# Remote control humanoid toy robot

**Who and why**
- For children from three years, who want a robot that moves, talks and reacts. Parents want it sturdy, light and easy to charge.
- We assemble by hand on our own benches. One screwdriver bit should do for all of it, and electrical items should come from catalogues.

**What it does**
- Obeys a 2.4 GHz handset (a separate project): glides both ways, turns on the spot either way, dances, and shuffles as if walking.
- Runs at 100 to 200 mm/s on a level hard floor, and also crosses short carpet.
- Speaks, records a voice, answers a hand held about 100 mm from the chest, and shows moods on a lit face.
- Head and arms can be posed by the child. They stay put, and the robot stays standing.

**Targets**
- Volume: 100,000 a year.
- Cost: at most €11 ex works, without handset and lead.
- Size with arms lowered: within 300 mm high, 180 mm wide and 110 mm deep, for the shelf box.
- Mass: at most 450 g.
- Play: 1.5 hours of mixed play on a charge.
- Charging: within 3 hours, from a 5 V USB-C lead. It must not drive with the lead in.
- Rough handling: 20 N at a fist, knee or toe with that joint at its stop, and a 1.5 N m twist on the head.

**Environment and rules**
- Dry rooms; it will be dropped and pushed along by hand.
- EN 71-1 and EN 62115. The battery must be reachable only with a tool, and nothing hard may stick out where a face can fall on it.

# The design

**Walking without balance**

The brief wants something that looks like walking but never falls. True steps need the weight over one foot. With legs 28 mm either side of the middle and a foot reaching 21 mm inward, the standing foot ends 7 mm short of the middle, so the body would have to lean sideways at every step. That means driven hips, knees and ankles: about eight geared servos, and at roughly a euro each they take most of the €11. I leave both feet on the floor and drive only the feet. Running both glides, opposite directions turn, and pulsing them in turn shuffles. One motor with a reversing clutch would be cheaper, but it turns one way only and cannot shuffle.

Each foot has a driven rear wheel of 24 mm and a free front roller of 16 mm, 52 mm ahead of it. The motors sit low, where their weight helps. Both arms held forward move the centre of mass by about 44 g × 40 mm / 370 g = 5 mm, against 25 mm from the hip line to the rollers.

**The drive**

A 130 motor turns at 8,600 rpm free on 3.7 V. Straight on a 24 mm wheel that is far too fast. Three stages of module 0.5 gears (9:28 and two of 10:28) give 24.4:1 and some 440 mm/s. A fourth stage gives 68.3:1, 126 rpm and 158 mm/s free. A worm would do it in one stage, but it locks when a child pushes the toy along, and something then strips.

Torque at the wheel is 0.0023 N m / 0.9 A × 68.3 × 0.65 = 0.113 N m per ampere. At 0.16 A that is 0.018 N m, or 1.5 N at each tyre. The robot weighs 3.6 N and the driven wheels carry about half, so on a hard floor grip gives out first. Each motor bridge is limited to 0.45 A, which keeps a held motor cooler.

The motor lies across the foot so that plain spur gears serve. Gears and case are acetal, with 2 mm steel shafts in greased holes; at these loads ball bearings would buy nothing. The axle sits 12 mm above the floor and its gear reaches 7.3 mm down, below the inside of the sole, so the gear case comes through an opening in the sole. It leaves 3.3 mm over the floor.

**Legs that follow**

A straight leg hinged at hip and ankle would let the torso fold over. I make each thigh one side of a parallelogram: 49 mm from hip to knee, with an acetal link 13 mm behind it. The shin then stays parallel to the torso. At the 12° stops a foot is 49 × sin 12° = 10 mm ahead and the other as far behind. A rocker in the pelvis sends one thigh back as the other advances, so the torso stays midway.

A child's 20 N on a knee puts 20 × 49 / 8.5 = 115 N on the pin that works the rocker. The rocker bears on it about 6 mm from where the thigh holds it. At 3.5 mm diameter that is 115 × 6 / 4.2 mm³ = 164 MPa, easy for steel and hopeless for a moulded peg. So it is steel, knurled and pressed in.

The ankle pivots, so both feet can lie flat, and a preloaded spring squares it from either side. Before the wheels lift, half the weight acts at the roller, 42 mm ahead of the ankle: 1.8 N × 0.042 m = 0.076 N m at most. The spring gives 6.8 N at 17.5 mm, or 0.12 N m, so the robot stands straight and still yields to a knock.

**Head and arms in a child's hands**

Neck, shoulders and elbows hold by squeezed rubber rings. An arm of 22 g held out asks less than 0.01 N m; I expect 0.05 to 0.09 N m from the rings. Detents would hold as well but wear, and allow only set poses.

The stops see more. 1.5 N m on the neck, at 12 mm, is 125 N on a torso rib. 20 N at the fist, 83 mm from the shoulder, puts about 180 N on the swing stop. At the lift stop one half of the upper arm's neck works alone, so three webs run through it. Both ears are soft TPE, so the antenna bends and the cap opposite folds.

**Shells, screws and glue**

At 100,000 a year the body is injection moulded. Blow moulding has cheaper tools but cannot make the bosses and bearings inside. ABS is stiff, takes colour and yields near 40 MPa. Nearly every limb is two half shells with 1.5 mm walls that trap the next joint as they close. A foot as upper and sole would need separate ankle pins; split down the middle, each half brings its own peg. All shells leave their moulds without slides, which keeps tools cheap. This asks for 1.2° of draft outside, 0.6° on ribs, and mostly 3.5° where core and cavity pass each other in windows.

There are 41 tapping screws, all 2.3 × 8 mm with one recess; the two at the hips have wide heads. The thigh trims are glued over the thigh screws. That looks clean, but a trim must be prised off to open a thigh.

**Power, senses and wires**

Mixed play draws 70 mA for electronics plus two motors at 0.16 A for a third of the time: 177 mA. Over 1.5 hours that is 265 mAh. I take a 300 mAh lithium polymer cell, which gives about 270 mAh above its cut-off. It lies on foam tape under a screwed cover with 0.5 mm to swell, and its third wire carries a thermistor. The charger takes 160 mA, and with the lead in a transistor holds the motor bridges asleep. Switch and USB-C socket look down between the legs.

The chest has two infrared emitters beside one receiver, in an opaque shroud so that they cannot see each other directly. The face has five LED zones behind a baffle, a film and a smoked visor. Motor leads run up inside the legs with slack at the pivots, and the face leads go through the hollow neck. The arms have none.

**Putting it together**

Each leg is built on its inner halves: gear case, gears, axle, spring, link, motor and lead, then the outer halves. The wheel is pressed on its axle before that goes into the case, so the case never takes the press force. Arms and head are closed as units. All are laid in the torso front, the leads are plugged in with the back lying beside it, and three screws close the torso.

**Against the brief**

- Size: met, 275 × 153 × 90 mm within 300 × 180 × 110.
- Mass: met on my estimate of 370 g against 450; to be weighed.
- Speed: met on paper running light, at about 150 mm/s and 170 on a full cell, within 100 to 200. At rated load on 3.4 V it is 106, too close to call; if the measured floor load is that high, the gear ratio must come down.
- Carpet: to be tested; 3.3 mm of clearance is little, and if the gear case drags, wheels and rollers must grow.
- Pushing along by hand: spur gears can be driven backwards; to be tested.
- Turning, shuffling and dancing: two separate drives allow them, but a turn isn't shown. The rollers drag 52 mm ahead of the axle and the tyres push 35 mm from the middle; that balance is to be worked out, and the shuffle's rhythm is to be tested.
- Play time: 270 / 177 = 1.53 hours against 1.5 for a new cell, with almost no reserve and on guessed currents, so not shown until they are measured; an aged one will fall short. That calls for a larger cell and bay. Driven without a pause it runs some 40 minutes.
- Charging: 2 hours plus the taper; to be tested. Driving is blocked with the lead in.
- Poses and standing: met on paper, with 0.05 N m or more against 0.01, and a shift of 5 mm against 25; ring friction to be tested.
- Gestures, voice and radio: to be tested.
- 20 N on limbs: to be tested. At 3 mm the wrist tab might yield from 13 N unless the forearm's rim took its share; it is 4 mm thick, good for 13 × (4/3)² = 23 N. The fist puts 20 N × 35 mm = 0.7 N m on its root, half to each side. In the elbow's 1.5 mm floor alone that would be 350 N mm / 3.6 mm³ = 97 MPa. Two ribs rise from the root to the elbow's side walls and make the floor 2.8 mm thick beside the tab, which leaves 350 / 12.5 = 28 MPa. The hip case's tab should hold to about 25 N, and the rocker's forks see about 53 MPa, where acetal yields near 65. At a toe, 20 N × 60 mm / 8.8 mm = 136 N falls on the ankle's two lugs, or 21 MPa where they bear on the shin's 1.5 mm walls.
- 1.5 N m on the head: to be tested. The root of the neck stop's rib has yet to be calculated for its 125 N. If the whole twist enters at the tip of the ear cap, a hard one would yield from about 0.75 N m. In the antenna ear's TPE it folds and springs back: bent flat on itself, its 1.5 mm wall stretches outside by 0.75 / 0.75 = 100%, and soft TPE tears only beyond some 300%. Whether its flange then stays in the head is to be tested.
- Catalogue electrics: met, except for the three circuit boards. Will you accept these made to our drawing and bought ready soldered?
- Nothing hard to fall on: both ears are soft; the head's crest and the fists are to be tested.
- Battery behind a tool: met, by three screws in the torso and two in the cell's cover. EN 71-1 and EN 62115, drops included: to be tested.
- One bit: met, if it is a slim one; the deep screw wells and the gear case's rear screw need that.
- €11: not costed; parts, tools and labour must be priced before release. Two motors, hand-posed arms, slide-free moulds and one screw size serve it.

Rib and boss roots inside the shells are drawn sharp; the toolmaker breaks those edges by 0.3 mm, save where another part seats. Beside the hip case's tab, core and cavity meet at only 0.6° over 4 mm, which will wear the tool there first; it needs an exchangeable insert at that spot.

I hold back the release of the model that follows until it is priced and has room for a larger cell, and its wrist tab, neck stop and ear cap have stood their 20 N and 1.5 N m.

design.py (build123d, millimetres) builds the pieces and their assembly, and ends with product, the parts list, where each made piece names the folder of its shop programs. Its other words: bodies: what moves as one, the first standing still; joins: how the copies of a body hold; joints: a tree, each at 0 in the pose drawn; stops: copies that meet at the end of a range; loops: pins that close a linkage; couples: gears, screws, belts and cables; followers: pushed along until they touch; rolls: how it runs on the floor; springs: their two ends; cables: drawn only; order: each copy with the way it comes from, and how far; show: about six seconds of the product at work; along: threaded on before the wire is fixed; yearly: how many are made in a year; spec: the ratings, loads, sizes and flows of such a product; drives: what moves each axis; tools: tool points with their payload. Part 1 of 4:

FILE: design.py
"""Remote-controlled humanoid toy robot: moulded half shells, one geared motor in each foot."""
import math
from bisect import bisect
from functools import cache
from itertools import accumulate

from build123d import *


# A half shell is drawn lying on its seam: X across, Y up the robot, Z out of the seam, the way its mould opens.
# It is its skin (the outer form, which the cavity makes) less its room (what the core keeps free).
# Rows of a sculpted form: (place, from, to, depth, fullness: 2 an ellipse, 6 nearly square; twice if its two ends differ).
# Points of an outline: (x, y), (x, y, corner radius), or (x, y, ARC) for a point that an arc runs through.
ARC = "arc"


def polar(at, radius, degrees):
    return (at[0] + radius * math.cos(math.radians(degrees)), at[1] + radius * math.sin(math.radians(degrees)))


def turned(points, degrees, about=(0, 0), to=None):
    """The points turned about one point, and that point moved to another."""
    c, s, (x0, y0), (x1, y1) = math.cos(math.radians(degrees)), math.sin(math.radians(degrees)), about, to or about
    return [(x1 + (x - x0) * c - (y - y0) * s, y1 + (x - x0) * s + (y - y0) * c, *rest) for x, y, *rest in points]


def flipped(points):
    return [(-x, *rest) for x, *rest in reversed(points)]


def both(half):
    """A symmetric outline or line from its right half."""
    return [*half, *flipped([p for p in half if p[0]])]


def pair(points):
    return [points, flipped(points)]


def rectangle(x0, y0, x1, y1, radius=0):
    return [(x, y, radius) for x, y in ((x0, y0), (x1, y0), (x1, y1), (x0, y1))]


def circle(at, d):
    return [(*polar(at, d / 2, 10 + 90 * k), *([ARC] if k % 2 else [])) for k in range(4)]


def drop(big, big_r, small, small_r):
    """The outline round two circles."""
    way = math.degrees(math.atan2(small[1] - big[1], small[0] - big[0]))
    spread = math.degrees(math.acos((big_r - small_r) / math.dist(big, small)))
    return [polar(big, big_r, way + spread), (*polar(big, big_r, way + 180), ARC), polar(big, big_r, way - spread), polar(small, small_r, way - spread), (*polar(small, small_r, way), ARC), polar(small, small_r, way + spread)]


def arc_slot(about, radius, width, first, last):
    """The outline that a pin sweeps between two angles."""
    start, end, middle, r = polar(about, radius, first), polar(about, radius, last), (first + last) / 2, width / 2
    return [polar(about, radius + r, first), (*polar(about, radius + r, middle), ARC), polar(about, radius + r, last), (*polar(end, r, last + 90), ARC),
            polar(about, radius - r, last), (*polar(about, radius - r, middle), ARC), polar(about, radius - r, first), (*polar(start, r, first - 90), ARC)]


def sector(about, inner, outer, first, last):
    """The outline of a piece of a ring."""
    middle = (first + last) / 2
    return [polar(about, outer, first), (*polar(about, outer, middle), ARC), polar(about, outer, last), polar(about, inner, last), (*polar(about, inner, middle), ARC), polar(about, inner, first)]


def cap(radius, rim, top):
    """The profile of a spherical cap, from its rim in to a small flat on the axis."""
    ball = (radius ** 2 + (top - rim) ** 2) / (2 * (top - rim))
    return [(radius, rim), (*polar((0, top - ball), ball, 90 - math.degrees(math.asin(radius / ball)) / 2), ARC), (0.4, top), (0, top)]


def centred(*rows):
    """Rows of a symmetric form from (place, half width, depth, fullness)."""
    return tuple((place, -half, half, depth, fullness) for place, half, depth, fullness in rows)


# ---- Mouldings and screws
WALL, RIB, DRAFT, INNER_DRAFT = 1.5, 1.2, 1.2, 0.6
SHUT_OFF, GATE_ROOM = 3.5, 0.7  # the lean of faces on which core and cavity meet, and the room for what is left of a gate
LINE_W, LINE_DEPTH = 0.6, 0.35  # panel lines
PLAY, GLUE_GAP = 0.2, 0.1
SCREW_D, SCREW_L, SCREW_HEAD_D, SCREW_HEAD_H = 2.3, 8, 4.4, 1.9
PILOT_D, CLEAR_D, COUNTERBORE_D, PILOT_MOST = 1.8, 2.6, 4.7, 20
POST_D, SHOULDER_D, WELL_D, SPIGOT, WELL_FLOOR = 4.6, 6.6, 7.0, 1.0, 1.5
DOWEL_D, DOWEL_BOSS_D = 1.8, 4.0
RING_CORD, RING_SEAT = 1.5, 1.2  # friction O-rings, squeezed by a fifth
PIVOT_RING_D, PIVOT_WELL_D = 4.5, 8  # the ring on the post of each lift and elbow, and the face that presses it
BOARD_T = 1.2

# ---- Head (Y is the height above the floor)
HEAD_FRONT = centred((224.5, 3, 2, 2.4), (225.1, 15, 14, 2.6), (226.1, 20, 21, 4), (228.5, 24, 23.8, 5.5), (233, 27, 24.5, 5), (241, 28.6, 24.8, 4.4), (250, 29, 24.8, 4.2), (257, 28, 24.2, 4), (262, 25.8, 22.3, 3.3), (266.5, 22.3, 18.5, 2.7), (270, 17.5, 13, 2.4), (271.8, 11, 7.5, 2.3), (272.4, 3, 2, 2.3))
HEAD_REAR = centred((224.5, 3, 2, 2.4), (225.1, 15, 12, 2.6), (226.1, 20, 16.5, 2.6), (228.5, 24, 20.5, 2.6), (233, 27, 24, 2.6), (241, 28.6, 26.2, 2.6), (250, 29, 26, 2.6), (257, 28, 24, 2.5), (262, 25.8, 21.3, 2.4), (266.5, 22.3, 17.3, 2.3), (270, 17.5, 12.5, 2.3), (271.8, 11, 7.5, 2.3), (272.4, 3, 2, 2.3))
CREST_FRONT = centred((260.8, 5, 15, 5), (261.2, 7, 23, 5), (262.5, 8, 24.6, 5), (266, 10.5, 23.4, 4.5), (270, 12.5, 20, 4), (273, 11, 15, 4), (274.6, 9, 8.5, 4), (275, 7, 2, 4))
CREST_REAR = centred((249, 7, 21, 5), (253, 8.5, 24.2, 5), (259, 10, 24.4, 5), (265, 11.5, 22, 4.5), (270, 12.5, 17.5, 4), (273, 11, 12.5, 4), (274.6, 9, 7, 4), (275, 7, 2, 4))
BROW_HOLLOW = both([(0, 259.6, ARC), (9, 260.9), (14, 264.5, ARC), (16.3, 272), (16.3, 280)])
NAPE_CHANNEL = [(7.5, 250), (13.5, 250), (16.3, 262), (16.3, 280), (7.5, 280)]
CHANNEL_DEPTH = 1.1
CREST_STEPS = [both([(3.3 + 0.9 * k, low), (3.9 + 0.9 * k, high)]) for k, (low, high) in enumerate(((264.8, 266.9), (268, 270.1), (270.9, 274.2)))]
CREST_WINDOW = rectangle(-1.9, 265.1, 1.9, 266.7, 0.3)
NAPE_SLOT = rectangle(-6, 258.4, 6, 260)
HEAD_LINE = both([(28.4, 244.4), (20.5, 242), (15, 233.5)])
HEAD_SCREWS = [(19.5, 261), (-19.5, 261)]
VISOR = rectangle(-23.4, 228.3, 23.4, 258.3, 5)
VISOR_BACK, VISOR_TAB_T, VISOR_TAB = 13.5, 1.4, rectangle(22.5, 237, 25.6, 251, 0.5)
VISOR_GATE = rectangle(24, 240, VISOR_TAB[1][0] + GATE_ROOM, 248)  # a pocket for the gate on the visor's tab
EAR_Z, EAR_D, EAR_BASE, EAR_FLANGE_D, EAR_FLANGE_T = 246, 20, 24, 22.4, 1.3
EAR_PROFILE = [(9.85, 32.3), (9.3, 33), (8.5, 33), *cap(8.4, 34, 37)]
ANTENNA = [(-2.6, 9), (2.6, 9), (2.6, 21.5, 2), (-2.6, 21.5, 2)]
ANTENNA_X, ANTENNA_T, ANTENNA_RIBS, ANTENNA_KEY, ANTENNA_ROOT = 30, 1.3, (13.5, 15.7, 17.9), 5.8, 11.6
EYE_X, EYE_Z, EYE_D, EYE_W, EYE_BAR, MOUTH_Z, MOUTH_W = 11.5, 245, 13, 2, 1.2, 234.4, 10
FACE_BOARD_AT, BAFFLE_H, DIFFUSER_T = 11.5, 7.6, 0.2  # the board's lit side from the seam
BAFFLE_TOP, MOUTH_WALL, BAFFLE_EAR = 254.5, 237.4, rectangle(19.3, 240, 23.6, 250, 0.6)
BAFFLE, DIFFUSER = rectangle(-20, 231, 20, BAFFLE_TOP, 4), rectangle(-19, 232, 19, 253, 3.5)
ZONE_X, ZONE_LOW, ZONE_HIGH, ZONE_R, ZONE_END_R = 18.8, 232.2, BAFFLE_TOP - RIB, 0.9, 2.8  # the baffle's five zones
BAFFLE_ZONES = [
    *pair([(0.5, EYE_Z + 0.5, ZONE_R), (ZONE_X, EYE_Z + 0.5, ZONE_R), (ZONE_X, ZONE_HIGH, ZONE_END_R), (0.5, ZONE_HIGH, ZONE_R)]),
    *pair(rectangle(0.5, MOUTH_WALL + 0.5, ZONE_X, EYE_Z - 0.5, ZONE_R)), both([(ZONE_X, ZONE_LOW, ZONE_END_R), (ZONE_X, MOUTH_WALL - 0.5, ZONE_R)]),
]
FACE_SCREWS, BAFFLE_LUG = [(6, 262), (-6, 262)], rectangle(-9.7, BAFFLE_TOP - 0.6, 9.7, 266.9, 3.2)
SOLDER_WINDOW = rectangle(-5.2, 255, 5.2, 257.6, 0.5)  # for the tails of the face board's socket
FACE_BOARD = both([(20.5, 230, 4), (20.5, 255.5, 1), (10.5, 255.5, 1), (10.5, 265.5, 2)])
FACE_PROPS, FACE_PROP_W = [(17, 239), (-17, 239)], 4.6  # cross-shaped props behind the face board
EAR_WALL_REACH = 9  # the braced wall behind each ear stands this far across the seam
# Neck: a hollow collar of the head, trapped by the torso; the wider rear half of its flange meets two ribs
NECK_Z, NECK_D, NECK_BORE, NECK_FLANGE_D, NECK_FLANGE_TOP, NECK_FLANGE_T, NECK_TURN = 224.1, 15, 9.4, 20, 219.8, 2.4, 30
NECK_LUG_R = 13.4

# ---- Torso
CHEST_FRONT = centred((171, 28.3, 23.6, 2.4), (180, 31, 27.4, 2.4), (186, 33, 29.3, 2.4), (190, 34, 30.1, 2.3), (196, 32.4, 30.6, 2.3), (203, 30, 29.7, 2.3), (209, 27.9, 27.3, 2.3), (215, 25.8, 23.5, 2.3), (219.5, 23.4, 19, 2.3), (222.3, 20, 14.5, 2.3), (223.6, 14, 9.5, 2.3), (224, 3, 2, 2.3))
CHEST_REAR = centred((171, 28.3, 24.4, 2.7), (180, 31, 27, 2.7), (186, 33, 28.3, 2.7), (190, 34, 28.9, 2.6), (196, 32.4, 29.4, 2.6), (203, 30, 28.8, 2.6), (209, 27.9, 26.8, 2.6), (215, 25.8, 23.2, 2.5), (219.5, 23.4, 18.8, 2.4), (222.3, 20, 14.3, 2.3), (223.6, 14, 9.5, 2.3), (224, 3, 2, 2.3))
WAIST_FRONT = centred((155, 21.5, 20.6, 2.3), (161, 23.6, 22.9, 2.3), (167, 25.7, 24.8, 2.3), (174, 28.3, 26.4, 2.3), (181, 30, 27.4, 2.3), (190, 31, 28.2, 2.3))
WAIST_REAR = centred((161, 23.6, 20.6, 2.7), (167, 25.7, 22.2, 2.7), (174, 28.3, 24.3, 2.7), (181, 30, 25.6, 2.7))
HIPS_FRONT = centred((137, 30, 22.6, 2), (150, 31.2, 23.6, 2), (157, 31.7, 22.6, 2), (160, 31.2, 20.4, 2), (163, 29.7, 16.4, 2), (166, 27.8, 12.4, 2), (169, 26, 9.6, 2))
HIPS_REAR = tuple((*row[:3], depth, 2.1) for row, depth in zip(HIPS_FRONT, (23, 24, 24, 23.2, 21.8, 20, 18)))
# Rows of a faceted shield: place, depth in the middle, then the crest and the foot of its flank, each as (half width, depth)
SHIELD_FRONT = ((137.5, 23.8, (9.4, 23.5), (14.4, 17.8)), (149.1, 25.7, (11.1, 25.3), (16.4, 19.2)), (159.5, 23.6, (19.2, 21), (23.4, 13)), (168.5, 17, (26.2, 8), (27.2, 1)))
SHIELD_REAR = ((137.5, 24.8, (10, 24.3), (14.6, 18.6)), (151, 26.2, (12, 25.3), (17, 19.4)), (161, 25.8, (19, 21.6), (23, 15.4)), (168.5, 23.8, (24.4, 14.6), (26.6, 6)))
BUCKLE = ((151.2, 24.2, (7.4, 24), (8.4, 21)), (154.2, 26.5, (6.1, 26.3), (11.4, 21)), (160.5, 22.8, (9.2, 22.4), (14.8, 18.6)))
BELT_VALLEY, VALLEY_BEVEL = both([(9, 152.6), (16.6, 160.8), (16.6, 190)]), 35
HIP_PAD, HIP_PAD_W, HIP_PAD_BEVEL = [(14, 148), (30.8, 148), (33.5, 160.9), (23.4, 175), (14, 175)], 19, 5
RIB_ARCH = [(-45, 150), (45, 150), (45, 173.5), (28.5, 173.5), (0, 184.6, ARC), (-28.5, 173.5), (-45, 173.5)]
BACK_ARCH = both([(45, 150), (45, 173.5), (27, 173.5, 12), (20, 175.3, 12)])
BELT_TOP, ARCH_DRAFT, PANEL_T = 167, 3, 1.2
# The top of the belt on the seam, and how it falls away from there
BELT_FRONT, BELT_REAR = (both([(0, 163, ARC), (12, 163.8), (21.6, BELT_TOP), (60, BELT_TOP), (60, 200)]), 12), (rectangle(-60, BELT_TOP, 60, 200), 3)
HIP_CASE_TOP, HIP_CASE_RIM = 149.4, 18
PELVIS_SIDE = both([(HIP_CASE_RIM, 138.5), (HIP_CASE_RIM, HIP_CASE_TOP - 0.2), (23.5, 153.2, ARC), (30.8, 155), (36, 159), (36, 180)])
APRON = both([(0, 135), (20, 135), (20, HIP_CASE_TOP), (14.2, HIP_CASE_TOP), (13.4, 145.8), (9.6, 143.2), (0, 142.9)])
CHEST_PLATE = both([(0, 189, ARC), (17.6, 195.4), (24.2, 206, ARC), (24.4, 214), (28, 216.5), (28, 226)])
CHEST_PLATE_H = 0.6
COLLAR, COLLAR_DEPTH = both([(0, 219.4, ARC), (14.6, 222.6), (14.6, 227)]), 0.4
PORT_BROW = [(-18.6, 195.6), (0, 208.7, ARC), (18.6, 195.6)]
BREAST_RECESS = both([(6, 211), (11.2, 217.2), (8.4, 221.4)])
CHEST_MARK = [(14.4, 209.4, 0.2), (17.6, 209.4, 0.2), (16.8, 206.2, 0.2)]
RIB_LINE = [(17, 196.8), (26, 191.6, ARC), (35, 188.6)]
FLANK_LINE_FRONT, FLANK_LINE_REAR = [(32.2, 189.3), (27.4, 182, ARC), (29.2, 176)], [(35, 188.6), (30.6, 187.2), (27.2, 182, ARC), (29.2, 176)]
PORT_Z, PORT_PITCH, PORT_D, PORT_FLANGE_D, PORT_FLANGE_T, PORT_SEAT, PORT_FACE = 197.3, 10.3, 8.2, 9.8, 1.1, 26.4, 30.6
PORTS = [(k * PORT_PITCH, PORT_Z) for k in (-1, 0, 1)]
KEY_Z, KEY_SEAT = 164, 19.2
KEY_GAP, TACT_TRAVEL = 0.4, 0.3  # the key's free way to the tact switch
KEY = [(-6.4, 160.6, 1.6), (6.4, 160.6, 1.6), (0, 172, 1.4)]
BELLY_LINE = [(-11.3, 160.4), (-11.3, 169.5), (0, 180.8, ARC), (11.3, 169.5), (11.3, 160.4)]
BELLY_WINDOW = rectangle(-4, 172.2, 4, 179, 1.5)
MIC_AT, MIC_D, MIC_H, MIC_SEAT, MIC_DUCT_D, MIC_PORT_D = (0, 176.6), 6, 2.7, 23, 4, 2.2
BELLY_PEGS, BAND_PEGS, PEG_D = [(15, 172), (-15, 172)], [(8, 171), (-8, 171)], 2.4
BACK_TRIANGLE = [(-10.6, 209, 1), (0, 195, 1), (10.6, 209, 1)]
BACK_SLOTS = [[(-3.4, 206.6), (3.4, 206.6)], [(4.6, 204.4), (2, 200.8)], [(-4.6, 204.4), (-2, 200.8)]]
BACK_SMILE = [(-16.5, 197), (0, 192, ARC), (16.5, 197)]
LOUVRES = [[(18.8, z), (30 - k * 1.4, z + 0.8), (29 - k * 1.4, z + 4), (18.8, z + 3.2)] for k, z in enumerate((191, 195.4, 199.8, 204.2))]
LOUVRE_FRAME = [(17.8, 190, 0.6), (31.3, 190.8, 0.6), (25.4, 209.2, 0.6), (17.8, 208.4, 0.6)]
BELT_RECESS = rectangle(-11, 163.4, 11, 165.2)
SEAT_PLATE = both([(7.2, 141.5), (9.6, 152), (6.5, 159.5)])
TORSO_SCREWS, PELVIS_SCREW = [(17, 213.2), (-17, 213.2)], (0, 152.6)
TORSO_DOWELS = [(27, 188), (-27, 188), (25.5, 160.4), (-25.5, 160.4)]
HIP_TAB_AT, HIP_TAB_T = 6, 1.8  # ahead of the torso's seam
HIP_TAB = [(146, -3), (160, -3), (160, 5), (153, 5, 4), (146, 10.2)]  # it flares toward its root
HOOK_SPAN, HOOK_IN, HOOK_T, HOOK_LIP, HOOK_LEDGE = (-5, 10), 14, 1.8, 18.2, 152.1  # each half of the hip case hooks over a ledge of the torso
SENSOR_BOARD_AT, SENSOR_SCREWS, SENSOR_BOARD = 19.5, [(-5, 205.4), (5, 188.8)], rectangle(-15.5, 185.2, 15.5, 209, 2)
SHROUD_TUBE_D, SHROUD_BORE, SHROUD_NOZZLE_D, SHROUD_EYE_D, LENS_T = 7.6, 5.2, 5.5, 3.6, 1.3
MAIN_BOARD_AT, MAIN_SCREWS = 10.4, [(-11.5, 163), (19.5, 185)]
MAIN_BOARD = both([(15.5, 158.5, 1), (15.5, 165.5, 1), (21.5, 171.5, 1), (23, 177, 1), (23, 202, 2)])
SPEAKER_AT, SPEAKER_D, SPEAKER_SEAT = (0, 200), 27, 21.5
CELL_Z, CELL_SIZE, CELL_SEAT, CELL_PAD, CELL_PAD_T = 171, (32, 20.5, 6), 15.5, (27, 16), 1  # a 602030 cell with its protection board
CELL_SWELL, CELL_SCREWS = 0.5, [(19.2, CELL_Z), (-19.2, CELL_Z)]  # a screwed cover shuts the cell's bay and leaves it room to swell
CELL_COVER_AT = CELL_SEAT - CELL_PAD_T - CELL_SIZE[2] - CELL_SWELL

# ---- Shoulder: the pod's X runs out along the swing axis, from the lift axis
SHOULDER, SHOULDER_TILT = (43.5, 210), 17
SWING, LIFT = (-60, 120), (-2, 80)
POD = ((-16, -10.7, 12.2, 11.4, 3), (-13, -11.5, 13.2, 12.6, 3), (-8, -12.1, 14, 14, 3), (-2, -12.3, 14.4, 14.8, 3), (4, -11.2, 14, 14.6, 3.1), (8, -8.8, 12.6, 13.4, 3.1), (10.6, -5, 10, 10.8, 3), (11.8, -1.5, 7, 7, 2.7), (12.3, 0.6, 4.8, 2.6, 2.4))
POD_FACE, POD_RIM_H = -14.3, 0.55
POD_RIM = [(-13, 18), (-13, -8, 3), (8, -8, 8), (8, 18), (4.6, 18), (4.6, -4.6, 5), (-9.4, -4.6, 5), (-9.4, 18)]
POD_DOWEL = (-9.5, 7.5)
POD_PEG_D, POD_BORE, POD_FLANGE_D, POD_FLANGE, POD_FLANGE_T, POD_LUG_R = 11, 7.6, 15, -18.5, 2, 10.4

# ---- Arm: Y runs up the arm, from the lift axis
DISC_R, DISC_T, ARM_NECK_W, ARM_NECK_T = 8.5, 9, 14.4, 8.8
CUFF = centred((-35, 10.8, 9.5, 3), (-28, 10.9, 10.1, 3), (-21, 10.8, 10.3, 3), (-17.4, 10.6, 10.2, 3), (-15.9, 9.9, 9.6, 3), (-14.8, 8.6, 8.3, 3))
CUFF_TOP, CUFF_SCREW = -15.3, (0, -22.4)
CUFF_FLAT = [(-9.8, -14), (-13, -14), (-13, -25), (-11, -25)]
CUFF_RIB_END = -27
NECK_WEB_T, NECK_SLIT, NECK_WEB_TOP = 2, 1.15, -2.8  # 20 N at the fist stress one half of the neck to 30 MPa
ELBOW, ELBOW_BEND, ELBOW_EAR_R, ELBOW_EAR_H, ELBOW_TONGUE_R, ELBOW_TONGUE_T = (0, -34), 60, 7.2, 10.4, 6.6, 7.5
ELBOW_DISH, ELBOW_DISH_R = 0.8, 20
ELBOW_BLOCK = centred((-50, 10.4, 9.1, 3), (-44, 10.6, 9.2, 3), (-38, 10.7, 9.3, 3), (-32, 10.8, 9.5, 3))
WRIST, ARM_RIB_W, ARM_RIB_H = -49, 9.6, 11.2
ELBOW_DOWEL, ELBOW_RIB_LEAN, WRIST_TAB_T, WRIST_TAB_W = (5.6, -44.4), 35, 4, 9.6
FOREARM = ((-88.5, -2.6, 1.2, 2.4, 2.4, 2.4), (-88, -4.6, 2.6, 5.6, 2.4, 2.4), (-86.4, -7.4, 4.8, 8.8, 2.5, 2.5), (-82.5, -10, 7.4, 11, 2.8, 2.6), (-75, -11.8, 9.3, 12.2, 3, 2.8), (-66, -12.5, 9.7, 12.5, 3, 2.9), (-59, -11.7, 9.6, 12, 3, 3), (-52, -9.7, 9.2, 10.9, 3, 3), (-47, -9, 9, 10.4, 3, 3))
GAUNTLET, GAUNTLET_SLOT = [(-15, WRIST - 0.2), (-15, -62.8), (-3, -71.2, 1.5), (0.2, -91), (14, -91), (14, WRIST - 0.2)], [(-1, -70), (0.9, -66.4)]
# The curled outer finger: its three joints, each with its height over the seam. The middle fingers stand out a little further
KNUCKLE_MARK, KNUCKLE_MARK_D, FINGER_EDGE = (-8.4, -83.3), 2.6, 2.2
FINGER = ((drop((-1.2, -81.9), 4.3, KNUCKLE_MARK, 3.5), 8.8), (drop((-12.7, -79.6), 3.3, (-11.8, -83.9), 3.1), 8.1), (drop((-11.4, -78.1), 2.9, (-7.2, -75.9), 2.8), 8.7))
MIDDLE_FINGER, MIDDLE_FINGER_H = [(-16.2, -75.2, 2.4), (-16.6, -81.6, 8), (-14.4, -87.9, 3), (1.2, -86.8, 2.4), (1.2, -75.2, 2.4)], 4.4
THUMB, THUMB_H = [(-8.2, -61.6, 3), (-17.6, -72, 3), (-14.1, -76.4, 3), (-6.6, -72.1, 3), (1, -77, 3), (1, -61.6, 3)], 9.4
THUMB_ROOM = [(-6.4, -62.8, 0.8), (-14.8, -71.8, 0.8), (-13.4, -73.6, 0.8), (-7, -70), (-0.8, -71.4), (-0.8, -62.8)]
PALM_ROOM = [(-8.2, -62.4), (-13.7, -72.3, 1), (-13.9, -79), (-13, -84.6, 1.3), (2.4, -84.2, 1), (2.4, -62.4)]
PALM, PALM_H = [(-10, -64), (-14.8, -72, 2), (-15, -79), (-14, -85.8, 2.4), (0.5, -85.4), (0.5, -64)], 6
FOREARM_SCREWS = [(0, -54.6), (2.6, -74.5)]

# ---- Hips and legs: X runs to the rear from the hip axis, Y is the height above the floor
LEG_X, LEG_Y = 28, 1
HIP, KNEE, ANKLE = (0, 141), (0, 92), (17, 34.5)
STRIDE, ANKLE_LEAN, LINK_OFFSET = 12, 10, 13
LINK_TOP, LINK_LOW = (HIP[0] + LINK_OFFSET, HIP[1]), (KNEE[0] + LINK_OFFSET, KNEE[1])
# The hip case from the side: a middle panel that carries on the pelvis's shield, the bevel round it, and the cheeks. Then from the front, as (height, half width)
CASE_PANEL = [(-27.6, 156), (-23.9, 134, 12), (-14, 126, 13), (14.4, 126, 12), (23.6, 134, 12), (25.6, 156)]
CASE_BEVEL, CASE_BEVEL_AT, CASE_BEVEL_LEAN = [(-28.4, 168), (-23.6, 135.6, 12), (-13.2, 128, 13), (13.6, 128, 12), (22.8, 135.6, 12), (26.2, 168)], 10.8, 47
CASE_CHEEK, CHEEK_LEAN = [(-21.2, 156), (-19, 134.6, 8), (-12.4, 127.7, 8), (12.6, 127.7, 8), (18.6, 134, 8), (19.6, 156)], 4
CASE_FRONT = [(122, -4), (122, 12.5), (136.8, 16.8), (146.8, 16.8), (HIP_CASE_TOP + 1, HIP_CASE_RIM + 0.2), (158, HIP_CASE_RIM + 0.2), (158, -4)]
GROIN_PLATE = [(-24.6, 135.4), (-22.4, 131.2), (-17.8, 127.4), (-15, 128.6), (-20, 135.4)]
APRON_WAY = [(142.55, -1), (143.05, 9.7), (145.7, 13.5), (149.6, 14.35), (152, 14.35), (152, -1)]
HIP_SCREWS = [(-14.6, 137.4), (13.6, 134.4)]
HIP_ROOT_D, HIP_PEG_D, HIP_COLLAR, HIP_PEG_END, HIP_WASHER_D = 10, 6, 17.5, 34.5, 8
# The motor's plug is passed through the thigh's hip bore and a window of the hip case. Its lead then lies in a notch of that bore, under a pad that closes up to the case
LEAD_WAY_W, LEAD_REACH, LEAD_ANGLE, LEAD_PAD_D, LEAD_PAD_FOOT, LEAD_PAD_TOP = 2.6, 7.8, 194, 6.2, 7, 10.8
THIGH_LEAD, CASE_WINDOW = polar(HIP, LEAD_REACH, LEAD_ANGLE), rectangle(-10, 136.6, -6.2, 141.4, 0.4)
HIP_TUBE_D, HIP_NOSE_D, HIP_CORE_D = 8.6, 6.2, 3.8  # the two pegs meet inside the case
LINK_PEG_D, LINK_COLLAR_D, LINK_T, LINK_EYE_D = 4, 6.2, 6, 8
LINK_PIN_L = 62  # one steel pin through the hip case carries both links; its knurl bites in the left collar
LINK = [(10.4, 141), (7.8, 131, 8), (7, 104, 20), (10.4, 92), (16, 92), (11.2, 103.5, 20), (12, 130, 8), (15.4, 141)]
LINK_WEB = [(9.9, 130), (9.2, 104), (11.3, 97.4)]
# A rocker in the hip case takes a steel pin of each thigh in its forks; 20 N on both knees put 115 N on each pin
ROCKER_DROP, ROCKER_ARM, ROCKER_T, ROCKER_W, ROCKER_WAIST, ROCKER_JAW_R = 8.5, 10.8, 3, 12.6, 10.6, 4
ROCKER_HUB_D, ROCKER_HUB_L, PINTLE_D, PINTLE_L = 6.2, 5.4, 4.4, 8.6
ROCKER_PIN_D, ROCKER_PIN_L, ROCKER_PIN_FOOT, ROCKER_BOSS_D, ROCKER_KNURL_L = 3.5, 17, 1.7, 6.3, 6
ROCKER_Z = HIP[1] - ROCKER_DROP
# Power switch and USB-C charge socket look down from the hip case
SWITCH_AT, SWITCH_SEAT, SWITCH_BODY, SWITCH_KNOB, SWITCH_KNOB_L, SWITCH_TRAVEL, SWITCH_DISH = -9, 129, (5, 6, 10), 2, 3, 2, (7, 11)
USB_AT, USB_SEAT, USB_FLANGE = 8, 128.2, (4.4, 1.2, 12)
USB_SHELL, USB_MOUTH = (3.26, 8.94), (2.56, 8.34)  # USB Type-C receptacle
THIGH_OUTER = ((90, -18.3, 12.4, 14.6, 3.4), (100, -18, 13.2, 14.5, 3.3), (110, -17.5, 14.4, 14.3, 3), (120, -17, 15.5, 14, 2.8), (130, -16.3, 16.3, 13, 2.6), (140, -14.7, 15.6, 11.2, 2.5), (146, -12.3, 13, 9, 2.4), (150, -9, 9.5, 6.3, 2.3), (152.2, -5, 5.3, 3.6, 2.2), (152.9, -2.4, 2.4, 2, 2.2))
THIGH_INNER = tuple((*row[:3], depth, row[4]) for row, depth in zip(THIGH_OUTER, (16, 15.6, 15, 14.5, 12.2, 10.4, 8.8, 6.2, 3.6, 2)))
THIGH_SIDE = [(-22, 95), (-9, 94.3), (7, 99.5), (19, 103.8), (19, 156), (-22, 156)]
HIP_WINDOW, PEG_WINDOW, KNEE_WINDOW = rectangle(8.3, 134, 22, 148.3, 0.8), rectangle(9.7, 135.2, 22, 146.8, 2), rectangle(6.2, 85, 20, 107)
KNEE_WIRE_SLOT = rectangle(-5, 82, 0, 87.5)
THIGH_SCREW, THIGH_DOWELS, HIP_HUB_FOOT = (0, 122), [(-13, 101), (-9.5, 132)], 2.5
TRIM_STEM = centred((121.4, 1.4, 8.6, 3), (122.6, 3, 10.6, 3), (125, 4.6, 11.35, 3.2), (128, 5.3, 11.1, 3.6), (134, 5.6, 9.8, 4), (140, 5.3, 8.3, 4.4), (144, 4.8, 7, 4.6), (145.4, 4.3, 6.2, 4.4), (146.1, 3.3, 4.6, 4), (146.4, 2, 2.2, 3))
TRIM_BASE, TRIM_LOBE_AT, TRIM_LOBE_R, TRIM_LOBE_TOP, TRIM_LOBE_EDGE, TRIM_SPREAD = 6, (6.2, 118.9), 4.8, 17, 3.5, 45
LOBE_IN, LOBE_TIP, LOBE_OUT = (polar(TRIM_LOBE_AT, TRIM_LOBE_R, turn - TRIM_SPREAD) for turn in (-90, 0, 90))
TRIM_CLEFT, TRIM_ROOT = ((0, y + x * math.tan(math.radians(TRIM_SPREAD))) for x, y in (LOBE_IN, LOBE_OUT))
TRIM_TAIL, TRIM_HOLLOW = both([(*TRIM_CLEFT, 1), LOBE_IN, (*LOBE_TIP, ARC), LOBE_OUT, (*TRIM_ROOT, 6)]), rectangle(-6, 125, 6, 137)
TRIM_HOLE_D, TRIM_PEGS = 4.6, [(0, 131), *both([TRIM_LOBE_AT])]
KNEE_TONGUE_R, KNEE_TONGUE_T, KNEE_EAR_R, KNEE_EAR_OUTER, KNEE_EAR_INNER, KNEE_RING_D = 8.5, 16.8, 9.4, 15.4, 17, 9.4
CALF_OUTER = ((35, -4.5, 24.5, 17.6, 3, 2.6), (42, -7.5, 27.6, 18.8, 3, 2.6), (50, -10.2, 30, 18.5, 3, 2.6), (58, -12.2, 30.2, 17.9, 3, 2.5), (68, -14.4, 27.4, 16.3, 3.1, 2.4), (76, -16.2, 22.4, 15, 3.2, 2.4), (83, -17.6, 16.6, 14.3, 3.3, 2.5), (87.5, -18.2, 14, 14.1, 3.4, 2.6), (89.3, -16.8, 12.8, 12.8, 3.4, 2.6), (90, -13, 10, 9, 3.2, 2.6), (90.3, -7, 5, 2, 3, 2.6))
CALF_INNER = tuple((*row[:3], depth, *row[4:]) for row, depth in zip(CALF_OUTER, (15, 16.3, 16.5, 16.5, 16.4, 16.2, 16, 15.8, 14.2, 10, 2)))
CALF_SIDE = [(-22, 41.4), (17, 36.5), (34, 41), (34, 89.8), (-22, 89.8)]
KNEE_BLOCK, KNEE_BLOCK_H = [(3, 82), (20.6, 82, 1), (20.6, 98.4, 1.6), (8, 97.6), (3, 97)], 10
KNEE_TAIL, KNEE_TAIL_R = (11, 90.6), 3.4
KNEE_BLOCK_ROOM = [(4.5, 83.5), (19.1, 83.5), (19.1, 96.7, 0.8), (4.5, 95.8)]
CALF_SCOOPS = [[(-9.5, 70), (-8, 62, ARC), (-1, 57.5), (-3.5, 65.5, ARC)], [(-7.5, 55), (-5, 48.5, ARC), (3, 46.5), (-1, 52.5, ARC)]]
CALF_LINES = [[(1.5, 57), (9, 64, ARC), (18, 66)], [(4, 53.5), (11, 57, ARC), (17, 63)]]
CALF_CREASE = [(9.4, 84), (16.8, 76.6, ARC), (23.6, 67.4)]
SHIN_SCREW, SHIN_DOWEL = (-4.2, 44.2), (21, 66)
ANKLE_NECK = ((27, -9.4, 29.8, 10, 3, 5), (31, -10.3, 30.3, 10, 3, 5), (35, -10.5, 30.5, 10, 3, 5), (40, -9.9, 30, 10, 3, 5), (44, -8.7, 28, 10, 3, 5), (49, -6.3, 24, 10, 3, 5))
NECK_SIDE = [(-14, 29.6), (-5, 29.6), (2, 30.4), (34, 30.4), (34, 52), (-14, 52)]
# Each half of the foot has a peg, which turns in a hub of the shin, and a lug in a slot as its stop
ANKLE_LAND, ANKLE_PIN_D, ANKLE_HUB_D, ANKLE_HUB_FOOT, ANKLE_LUG_FOOT = 10.1, 7, 11.6, 5.8, 8.2
ANKLE_LUG_R, ANKLE_LUG = (7.7, 9.9), (65, 115)
# A preloaded spring lies in a cradle of the shin and in a window of the gear lid's tongue, and sets the foot square from either side
SPRING_ARM, SPRING_TILT, SPRING_D, SPRING_WIRE, SPRING_COILS, SPRING_FREE, SPRING_FITTED = 17.5, 15, 5, 0.6, 8, 16.5, 13
SPRING_WINDOW_ROOM, SPRING_WINDOW_R = 1.2, 0.6  # room above and below the spring for the window's tilt at either stop, and its corners
ANKLE_EAR_R, ANKLE_TAIL, ANKLE_TAIL_R, ANKLE_DISH_D, ANKLE_EAR_OUTER, ANKLE_EAR_INNER = 10.2, (27, 36), 3.4, 8, 23.6, 20

# ---- Foot
SOLE_Z, SHOE_TOP, TOE_SPRING = 4, 34.6, [(-50, 8), (-31, 4)]
# Rows of the shoe's flanks, each with its depth on the outer and on the inner half
SHOE = ((3, -41.5, 46, (26.4, 20.9), 3.3, 4.5), (19.4, -37, 43.8, (23.4, 18.9), 3.3, 4.5), (22, -36.2, 41.8, (22.3, 18.4), 3.3, 4.2), (36, -32, 38.4, (17.2, 15.6), 3.3, 4.2))
SHOE_CHAMFER = ((3, -37.8, 40.2, (21.6, 16.8), 3.3, 5), (37, -61.4, 63.8, (45.2, 40.4), 3.3, 5))
SHOE_ROOF = ((2, -96, 96, (82, 74), 3.3, 4.2), (35.2, -25.6, 35, (11, 10), 3.3, 4.2))
TOE_CAP = ((2, -43.8, 10, (27.4, 21.3), 2.8), (26, -40, 10, (23.2, 19.6), 2.3))
TOE_LEDGE = ((1, -68, 74, (54, 50), 3.3), (24.6, -34.8, 40.8, (20.8, 17.4), 3.3))
TOE_CAP_END, TOE_CAP_BEVEL = [(-70, -14), (-13, -14), (-13, 8), (-17, 17.6, ARC), (-26, 24), (-44, 33), (-70, 33)], 35
KEEL, KEEL_W = [(-39.6, 7.4), (-37.2, 3.8, 1), (-32, 3.8), (-32, 5.2), (-38, 7.4)], 14
FOOT_SCREWS = [(-36.7, 17.6), (35.6, 27.4)]
DOME_AT, DOME_D, DOME_H, DOME_FLANGE_D, INSTEP_SLOPE = (-21.2, 31.1), 15, 8.6, 17.2, 5
INSTEP = turned([(10, WALL + 1.1), (-30, WALL + 1.1)], INSTEP_SLOPE, to=DOME_AT)
SHOE_SIDE = [*TOE_SPRING, (50, SOLE_Z), (50, SHOE_TOP), *INSTEP]
# Drive: a 130 motor across the foot and four greased stages at module 0.5, one of 9:28 and three of 10:28 (68.3:1), to the rear wheel
MODULE, MOTOR_TEETH, PINION_TEETH, GEAR_TEETH, TOOTH_SHIFT, BACKLASH = 0.5, 9, 10, 28, 0.3, 0.08
STAGE_TEETH = (PINION_TEETH, PINION_TEETH, PINION_TEETH, MOTOR_TEETH)  # the pinions, from the axle back to the motor
CENTRES, MOTOR_CENTRES = (MODULE * (teeth + GEAR_TEETH) / 2 for teeth in (PINION_TEETH, MOTOR_TEETH))
WHEEL_D, WHEEL_W, WHEEL_RIM_D, WHEEL_FROM, SHAFT_D, AXLE_L, AXLE_FROM, AXLE_CHAMFER = 24, 12.5, 19, 0.8, 2, 31, -14, 0.3
WHEEL_HUB_D, WHEEL_NOSE_L, ROLLER_HUB_D = 5.2, 2.9, 4.8  # the hub's nose ends just short of the gear lid and keeps the tyre off its screw
ROLLER_D, ROLLER_W, ROLLER_FROM, ROLLER_PIN_L = 16, 15, -2, 24
ROLLER_SLOT, WHEEL_SLOT = 17.8, 22.8  # their lengths in the sole
AXLE, ROLLER = (27, WHEEL_D / 2), (-25, ROLLER_D / 2)
GEAR_SPREAD = 54  # the first gear's pinion and the third gear's wheel stay 0.77 apart
THIRD_GEAR = polar(AXLE, CENTRES, 180)
SECOND_GEAR = polar(THIRD_GEAR, CENTRES, 180 - GEAR_SPREAD)
FIRST_GEAR = polar(SECOND_GEAR, CENTRES, 180 + GEAR_SPREAD)
MOTOR_AT = polar(FIRST_GEAR, MOTOR_CENTRES, 165)
GEAR_T, GEAR_PINION_T, GEAR_STEP, FIRST_GEAR_DEPTH, AXLE_GEAR_T, GEAR_PIN_L, GEAR_BOSS_D = 1.6, 2.7, 2.3, 9.9, 2.5, 10, 3.8
GATE_COUNT, GATE_R, GATE_D, GATE_DIMPLE_D, GATE_DIMPLE_DEPTH = 3, 3.8, 0.8, 2.6, 0.3  # pin gates in a ring on each gear's web break off in dimples
MOTOR_PINION_L, AXLE_GEAR_DEPTH, AXLE_HUB_L, PIN_PLAY, RUNNING_PLAY, MOTOR_PLAY = 4.5, 3, 5, 0.05, 0.12, 0.07
PRESS, TYRE_STRETCH, TYRE_BEAD = 0.02, 0.4, 0.4  # each pressed hub goes on a knurl, which bites 0.1 deeper than this
CASE_SEAM, CASE_DEPTH, CASE_WALL = 3.5, 11.9, 1.1  # the case's seam lies inboard of the leg's
GEAR_CASE = [(-15.2, 3.3, 3), (35.7, 3.3, 8.4), (35.7, 17.1, 8.4), (10.2, 30.6, 8.6), (4, 24.4, 1), (-15.2, 24.4, 3)]
CASE_SCREWS = [(-19, 21), (37.6, 18.2)]
SPRING_Z = CASE_WALL / 2 - CASE_SEAM  # the ankle spring lies in the plane of the gear lid
MOTOR_SIZE, MOTOR_L, MOTOR_NOSE_D, MOTOR_SUNK, MOTOR_SLEEVE = (20, 15), 25, 6, 1.8, 7  # 130 size

# ---- Bought electrics
TACT_W, TACT_BODY_H, TACT_H, TACT_PLUNGER_D = 6, 3.5, 5, 3.5
MOTOR_TAGS, MOTOR_SHAFT_L = ((4.5, 9.6, -23.2), (-4.5, 9.6, -23.2)), 9.5  # the tips of its solder tags
# JST plug families: pitch, length beyond the outer pins, width, height of the socket, offset of its body from the pins
JST = {"PH": (2, 3.9, 4.5, 6, -0.55), "ZH": (1.5, 3, 3.5, 4.5, -0.45)}
PLUG_HEAD = 1.5
# Sockets: board, family, ways, place on the board seen from its component side, turn, and whether it is on the underside
SOCKETS = {
    "cell": ("main", "PH", 3, (-17.8, 178.5), 0, False),
    "power": ("main", "PH", 4, (-9.6, 167.8), 0, False),
    "left motor": ("main", "ZH", 2, (-10.5, 161.8), 0, False),
    "right motor": ("main", "ZH", 2, (12.6, 170), 0, False),
    "speaker": ("main", "ZH", 2, (18.5, 189.5), 0, False),
    "microphone": ("main", "ZH", 2, (18.5, 198.6), 0, False),
    "face": ("main", "ZH", 6, (-2.5, 198.6), 0, False),
    "sensors": ("main", "ZH", 4, (9, 198.6), 0, False),
    "face board": ("face", "ZH", 6, (0, 256.2), 0, True),
    "sensor board": ("sensor", "ZH", 4, (7.5, 205.4), 0, True),
}
HANDS = {"left": 1, "right": -1}
POSE = {"left": (-3, 0), "right": (23, 1)}


# ======== Outlines, sculpted forms and the features that all mouldings share
def shifted(points, by, closed=True):
    """The points moved to the right of their way, square to it; corners are mitred."""
    spots, count = [Vector(*p[:2]) for p in points], len(points)

    def way(k, step):
        a, b = spots[k], spots[(k + step) % count]
        ahead = (b - a).normalized()
        if points[k][2:] == (ARC,):
            c = spots[(k - step) % count]
        elif points[(k + step) % count][2:] == (ARC,):
            c = spots[(k + 2 * step) % count]
        else:
            return ahead * step
        tangent = ((b - a) / (b - a).length ** 2 - (c - a) / (c - a).length ** 2).normalized()
        return tangent * step

    out = []
    for k, point in enumerate(points):
        before = way(k, -1 if closed or k else 1)
        after = way(k, 1 if closed or k < count - 1 else -1)
        mitre = (before + after) * (by / (1 + before.dot(after)))
        extra = point[2:]
        if extra and extra != (ARC,) and extra[0]:
            extra = (max(extra[0] + math.copysign(1, before.cross(after).Z) * by, 0.1),)
        out.append((point[0] + mitre.Y, point[1] - mitre.X, *extra))
    return out


def grown(points, by):
    area = sum(a[0] * b[1] - b[0] * a[1] for a, b in zip(points, [*points[1:], points[0]]))
    return shifted(points if area > 0 else points[::-1], by)


def strip(line, width=LINE_W):
    """The outline of a band along an open line."""
    return [*shifted(line, width / 2, False), *shifted(line, -width / 2, False)[::-1]]


def outline(points, z=0.0):
    spots, count, chain = [Vector(*p[:2], z) for p in points], len(points), []
    for k, (point, spot) in enumerate(zip(points, spots)):
        if len(point) == 2 or point[2] in (ARC, 0):
            chain.append((spot, point[2:] == (ARC,)))
            continue
        back, on = (spots[k - 1] - spot).normalized(), (spots[(k + 1) % count] - spot).normalized()
        half = math.acos(back.dot(on)) / 2
        reach, sag = point[2] / math.tan(half), point[2] / math.sin(half) - point[2]
        chain += [(spot + back * reach, False), (spot + (back + on).normalized() * sag, True), (spot + on * reach, False)]
    edges = []
    for k, (spot, midway) in enumerate(chain):
        (following, bent), (last, _) = chain[(k + 1) % len(chain)], chain[(k + 2) % len(chain)]
        if not midway:
            edges.append(Edge.make_three_point_arc(spot, following, last) if bent else Edge.make_line(spot, following))
    return Wire(edges)


def prism(points, z0=-2.0, z1=40.0, draft=DRAFT, true_at=0.0, bevel=0.0):
    """An outline drawn out from z0 to z1. It has its sizes at z = true_at, narrows with Z by the draft, and may end in a bevel."""
    slope = math.tan(math.radians(draft))
    if not draft:
        return Solid.extrude(Face(outline(grown(points, 0), z0)), (0, 0, z1 - z0))
    levels = [(z0, 0), (z1 - bevel, 0), (z1 - 0.3 * bevel, 0.3 * bevel), (z1, bevel)] if bevel else [(z0, 0), (z1, 0)]
    return Solid.make_loft([outline(grown(points, (true_at - z) * slope - less), z) for z, less in levels], ruled=True)


def cushion(points, top, radius, base=-1.0, draft=2 * DRAFT):
    """An outline drawn out from its base with a draft, and rounded all round its top."""
    block = Solid.extrude_taper(Face(outline(grown(points, 0), base)), (0, 0, top - base), draft)
    return block.fillet(radius, block.faces().sort_by(Axis.Z)[-1].edges())


def round_bar(at, d, z0, z1, draft=0.0):
    """A pin of diameter d at z0, which widens toward z1 by the draft."""
    plane, length = Plane((*at, z0), z_dir=(0, 0, z1 - z0)), abs(z1 - z0)
    return Solid.make_cone(d / 2, d / 2 + length * math.tan(math.radians(draft)), length, plane) if draft else Solid.make_cylinder(d / 2, length, plane)


def lathe(profile, axis=Axis.Z):
    """A turned form from (radius, place) points along an axis."""
    side = Vector(0, 0, -1) if abs(axis.direction.Z) < 0.5 else Vector(1, 0, 0)
    plane = Plane(axis.position, x_dir=side, z_dir=side.cross(axis.direction))
    return Solid.revolve(plane * Face(outline(profile)), 360, axis)


def evenly(rows, count):
    """Rows at even steps, on curves that pass through the given ones without overshoot."""
    steps = [math.hypot(b[0] - a[0], max(abs(v - u) for u, v in zip(a[1:4], b[1:4]))) for a, b in zip(rows, rows[1:])]
    rates = [[(v - u) / h for u, v in zip(a, b)] for a, b, h in zip(rows, rows[1:], steps)]
    slopes = [rates[0], *([2 * p * q / (p + q) if p * q > 0 else 0 for p, q in zip(a, b)] for a, b in zip(rates, rates[1:])), rates[-1]]
    marks, out = [0, *accumulate(steps)], []
    for i in range(count):
        k = min(bisect(marks, s := marks[-1] * i / (count - 1)), len(steps)) - 1
        t, h = (s - marks[k]) / steps[k], steps[k]
        out.append([(1 + 2 * t) * (1 - t) ** 2 * a + t * (1 - t) ** 2 * h * p + t * t * (3 - 2 * t) * b + t * t * (t - 1) * h * q for a, b, p, q in zip(rows[k], rows[k + 1], slopes[k], slopes[k + 1])])
    return out


def arch(place, x0, x1, depth, fullness, lean, along, sink=0.3, spans=14):
    """One section: an arch over the seam, whose legs lean in by the draft."""
    turns = [k * math.pi / 200 for k in range(201)]
    powers = [2 / fullness[-1 if t < math.pi / 2 else 0] for t in turns]
    fine = [(math.copysign(abs(math.cos(t)) ** p, math.cos(t)), math.sin(t) ** p if 0 < k < 200 else 0) for k, (t, p) in enumerate(zip(turns, powers))]
    run = [0, *accumulate(math.dist(a, b) for a, b in zip(fine, fine[1:]))]
    marks = [(min(bisect(run, s := run[-1] * k / spans), 200) - 1, s) for k in range(spans + 1)]
    unit = [[a + (b - a) * (s - run[i]) / (run[i + 1] - run[i]) for a, b in zip(fine[i], fine[i + 1])] for i, s in marks]
    half, high = (x1 - x0) / 2, depth + sink
    lean = min(lean * high, 0.5 * half)
    space = lambda across, at, z: Vector(across, at, z) if along == "Y" else Vector(at, across, z)
    points = [space(x0 + half + (half - lean * v) * u, place, high * v - sink) for u, v in unit]
    legs = [space(-lean, 0, way * high) * (run[-1] / spans) for way in (1, -1)]
    return Edge.make_spline(points, legs, parameters=list(range(spans + 1)), scale=False)

@cache
def form(rows, inset=0.0, along="Y", count=22):
    """A sculpted half body through its rows, less a layer of that thickness."""
    rows, arches = evenly(rows, count), []
    for k, (place, x0, x1, depth, *fullness) in enumerate(rows):
        a, b = rows[max(k - 1, 0)], rows[min(k + 1, count - 1)]
        rates = [way * (b[i] - a[i]) / (b[0] - a[0]) for i, way in ((1, -1), (2, 1), (3, 1))]
        steepest = max(rates, key=abs)
        slide = inset * steepest / math.hypot(1, steepest)
        less = [inset * math.hypot(1, rate) - rate * slide for rate in rates]
        lean = math.tan(math.radians(DRAFT)) * min(math.hypot(1, max(map(abs, rates[:2]))), 6)
        arches.append(arch(place + slide, x0 + less[0], x1 - less[1], depth - less[2], fullness, lean, along))
    top = Shell.make_loft([Wire([edge]) for edge in arches]).faces()[0]
    ends = [edge for edge in top.edges() if (edge @ 0.5).Z > 0]
    chords = [Edge.make_line(edge @ 0, edge @ 1) for edge in ends]
    base = Face(Wire([*chords, *(edge for edge in top.edges() if (edge @ 0.5).Z < 0)]))
    return Solid(Shell([top, base, *(Face(Wire([edge, chord])) for edge, chord in zip(ends, chords))])).fix()


def tiers(rows, inset=0.0):
    """A half body with a crease at each row and straight flanks between them, less a layer of that thickness."""
    flanks, sections = [[math.hypot(1, (b[i] - a[i]) / (b[0] - a[0])) for i in (1, 2, 3)] for a, b in zip(rows, rows[1:])], []
    for k, (place, x0, x1, depth, *fullness) in enumerate(rows):
        slant = [max(values) for values in zip(*flanks[max(k - 1, 0):k + 1])]
        edge = arch(place, x0 + inset * slant[0], x1 - inset * slant[1], depth - inset * slant[2], fullness, math.tan(math.radians(DRAFT)) * max(slant[:2]), "Y")
        sections.append(Wire([edge, Edge.make_line(edge @ 1, edge @ 0)]))
    return Solid.make_loft(sections, ruled=True)


def common(body, *others):
    for other in others:
        body = body.intersect(other).solids()[0]
    return body


def sink_to(under, outlines, draft=0.0, true_at=0.0, start=-2.0):
    """Cuts lines or recesses of these outlines down to the form given."""
    add([prism(points, start, draft=-draft, true_at=true_at).cut(under) for points in outlines], mode=Mode.SUBTRACT)


def raise_to(over, outlines, draft=DRAFT, true_at=20.0):
    """Adds panels of these outlines up to the form given."""
    add([panel for points in outlines for panel in over.intersect(prism(points, draft=draft, true_at=true_at)).solids()])


def trimmed(body, points, by=0.0):
    """What lies of a form inside a side outline, less a layer of that thickness."""
    return body.intersect(prism(grown(points, -by))).solids()[0]


def close_seam(at=0.0):
    """The core's face, on which the rim of the shell is formed."""
    add(Solid.make_box(200, 460, 20, Plane((-100, -140, at - 20))))


def ribs(*outlines, start=0.0, end=40.0):
    add([prism(points, start, end, -INNER_DRAFT, start) for points in outlines], mode=Mode.SUBTRACT)


def spigots(places, reach=SPIGOT, d=POST_D):
    """Stock in the skin for posts that reach across the seam."""
    add([round_bar(at, d + 1, -reach - 1, -0.1) for at in places])


def posts(places, tip=-SPIGOT, d=POST_D, shoulder=None):
    """Screw posts, cored from the tip, with a lead-in; a pivot post has a shoulder behind its journal."""
    top, bore = tip + 40, PILOT_D / 2
    flank = [(d / 2 + 0.42, top)] if shoulder is None else [(d / 2 + (shoulder - tip) / 100, shoulder), (SHOULDER_D / 2, shoulder), (SHOULDER_D / 2 + 0.42, top)]
    profile = [(bore + 0.2, tip), (d / 2 - 0.3, tip), (d / 2, tip + 0.3), *flank, (0, top), (0, tip + PILOT_MOST), (bore - 0.16, tip + PILOT_MOST), (bore + 0.03, tip + 0.3)]
    add([Pos(*at) * lathe(profile) for at in places], mode=Mode.SUBTRACT)


def wells(places, foot=0.0, d=WELL_D):
    """Bosses round the screws' counterbores, each with a socket for the tip of the post."""
    socket, outer = (POST_D + PLAY) / 2, d / 2
    profile = [(socket, foot), (outer, foot), (outer + 0.45, foot + 40), (0, foot + 40), (0, foot + SPIGOT), (socket, foot + SPIGOT)]
    add([Pos(*at) * lathe(profile) for at in places], mode=Mode.SUBTRACT)


def counterbores(places, foot=0.0):
    seat = foot + SPIGOT + WELL_FLOOR
    profile = [(0, foot + 0.5), (CLEAR_D / 2, foot + 0.5), (CLEAR_D / 2, seat), (COUNTERBORE_D / 2, seat), (COUNTERBORE_D / 2 + 0.42, seat + 40), (0, seat + 40)]
    add([Pos(*at) * lathe(profile) for at in places], mode=Mode.SUBTRACT)


def dowels(places):
    """Pins that clock one half on the other."""
    profile = [(0, -2), (DOWEL_D / 2 - 0.3, -2), (DOWEL_D / 2, -1.6), (DOWEL_D / 2, 0), (1.4, 0), (1.85, 40), (0, 40)]
    add([Pos(*at) * lathe(profile) for at in places], mode=Mode.SUBTRACT)


def sockets(places, d=DOWEL_D + PLAY, foot=0.0, deep=6.0, outer=DOWEL_BOSS_D):
    profile = [(d / 2, foot), (outer / 2, foot), (outer / 2 + 0.42, foot + 40), (0, foot + 40), (0, foot + deep), (d / 2 - deep / 100, foot + deep)]
    add([Pos(*at) * lathe(profile) for at in places], mode=Mode.SUBTRACT)


@cache
def shell(design):
    skin, room = design()
    with BuildPart() as piece:
        add(skin)
        add(room, mode=Mode.SUBTRACT)
    return piece.part


def mirrored(shape):
    """The same half lying the other way up: the far side of a seam, or the other hand."""
    with BuildPart() as piece:
        mirror(shape, about=Plane.XY)
    return piece.part


# ======== Head
NECK_AXIS = Axis((0, 0, 0), (0, 1, 0))
EAR_AXES = [Axis((0, EAR_Z, 0), (side, 0, 0)) for side in (1, -1)]


def neck_collar(flange_r):
    low, r = NECK_FLANGE_TOP - NECK_FLANGE_T, NECK_D / 2
    add(lathe([(0, low), (flange_r, low + flange_r / 25), (flange_r, NECK_FLANGE_TOP - (flange_r - r) / 25), (r, NECK_FLANGE_TOP), (r, NECK_Z), (r + 1.5, NECK_Z + 0.05), (r + 1.5, NECK_Z + 2.4), (0, NECK_Z + 2.4)], NECK_AXIS))


def head_openings():
    """Ear seats with their flange grooves, and the neck's bore for the face leads."""
    ribs(*pair(rectangle(EAR_BASE + EAR_FLANGE_T + 0.1, EAR_Z - 7, 30, EAR_Z + 7)), start=1)
    seat = [(0, EAR_BASE - 0.1), (EAR_FLANGE_D / 2 + 0.2, EAR_BASE - 0.1), (EAR_FLANGE_D / 2 + 0.2, EAR_BASE + EAR_FLANGE_T), (EAR_D / 2 + 0.1, EAR_BASE + EAR_FLANGE_T + 0.05), (EAR_D / 2 + 0.1, 31), (0, 32)]
    add([lathe(seat, axis) for axis in EAR_AXES])
    add(prism(rectangle(-31, EAR_Z, -EAR_BASE + 0.1, EAR_Z + ANTENNA_ROOT + 0.1), -2, ANTENNA_KEY / 2 + 0.1, SHUT_OFF, ANTENNA_KEY / 3))
    add(lathe([(0, 216), (NECK_BORE / 2, 217), (NECK_BORE / 2, 228), (0, 228)], NECK_AXIS))


@cache
def head_front():
    with BuildPart() as skin:
        add(form(HEAD_FRONT))
        sink_to(form(HEAD_FRONT, CHANNEL_DEPTH), [BROW_HOLLOW], DRAFT, 15)
        add(form(CREST_FRONT))
        sink_to(form(CREST_FRONT, 0.45), CREST_STEPS, start=13.6)
        add(prism(CREST_WINDOW, 15, 30, 0), mode=Mode.SUBTRACT)
        neck_collar(NECK_FLANGE_D / 2)
        spigots(HEAD_SCREWS)
    with BuildPart() as room:
        add(form(HEAD_FRONT, WALL))
        sink_to(form(HEAD_FRONT, WALL + CHANNEL_DEPTH), [grown(BROW_HOLLOW, 1.2)], DRAFT, 15)
        add(form(CREST_FRONT, WALL))
        close_seam()
        posts(HEAD_SCREWS)
        posts(FACE_SCREWS, FACE_BOARD_AT + 0.1, shoulder=FACE_BOARD_AT + RIB)
        head_openings()
        add(common(prism(grown(VISOR, 0.1), VISOR_BACK - 3, 27, true_at=22), form(HEAD_FRONT, -0.05)))
        add([prism(grown(tab, PLAY), 0.5, VISOR_BACK + VISOR_TAB_T, INNER_DRAFT, VISOR_BACK) for tab in pair(VISOR_TAB)])
        add(prism(VISOR_GATE, -1, VISOR_BACK + VISOR_TAB_T - 0.05, INNER_DRAFT, VISOR_BACK))
    return skin.part, room.part


@cache
def head_rear():
    """Its two props take a knock on the visor, through baffle and face board; two braced walls take a squeeze on the ears."""
    prop_reach, arm = FACE_BOARD_AT - BOARD_T - 0.15, FACE_PROP_W / 2
    ear_wall, (brace_x, brace_z) = EAR_BASE - PLAY, FACE_PROPS[0]
    with BuildPart() as skin:
        add(form(HEAD_REAR))
        sink_to(form(HEAD_REAR, LINE_DEPTH), [strip(HEAD_LINE)])
        sink_to(form(HEAD_REAR, CHANNEL_DEPTH), pair(NAPE_CHANNEL), DRAFT, 15)
        add(form(CREST_REAR))
        sink_to(form(CREST_REAR, 0.45), [NAPE_SLOT], start=10)
        neck_collar(NECK_LUG_R)
        add([prism(stock, -prop_reach - 1, -0.1, 0) for stock in pair(rectangle(13, 235, EAR_BASE + 0.5, 256))])
        counterbores(HEAD_SCREWS)
    with BuildPart() as room:
        add(form(HEAD_REAR, WALL))
        sink_to(form(HEAD_REAR, WALL + CHANNEL_DEPTH), pair(grown(NAPE_CHANNEL, 1.2)), DRAFT, 15)
        add(form(CREST_REAR, WALL))
        close_seam()
        wells(HEAD_SCREWS)
        ribs(*(rectangle(x - w, y - h, x + w, y + h) for x, y in FACE_PROPS for w, h in ((arm, RIB / 2), (RIB / 2, arm))), start=-prop_reach)
        ribs(*pair(rectangle(ear_wall - RIB - 0.2, EAR_Z - 8.5, ear_wall - 0.2, EAR_Z + 8.5)), start=-EAR_WALL_REACH)
        ribs(*(brace for z in (brace_z, 2 * EAR_Z - brace_z) for brace in pair(rectangle(brace_x - 1, z - 0.55, ear_wall - 0.8, z + 0.55))), start=0.3 - EAR_WALL_REACH)
        head_openings()
    return skin.part, room.part


def make_head_front():
    return shell(head_front)


def make_head_rear():
    return mirrored(shell(head_rear))


@cache
def visor():
    """A smoked tub whose face is flush with the head; two tabs rest behind the window."""
    with BuildPart() as skin:
        add(form(HEAD_FRONT, 0.1).intersect(prism(VISOR, VISOR_BACK, 30, true_at=22)).solids())
        add([prism(tab, VISOR_BACK, VISOR_BACK + VISOR_TAB_T, true_at=VISOR_BACK) for tab in pair(VISOR_TAB)])
    with BuildPart() as room:
        add(form(HEAD_FRONT, WALL).intersect(prism(grown(VISOR, -RIB), 10, 30, true_at=22)).solids())
        fillet(room.faces().sort_by(Axis.Z)[-1].edges(), RIB / 2)
        close_seam(VISOR_BACK)
    return skin.part, room.part


def make_visor():
    return shell(visor)
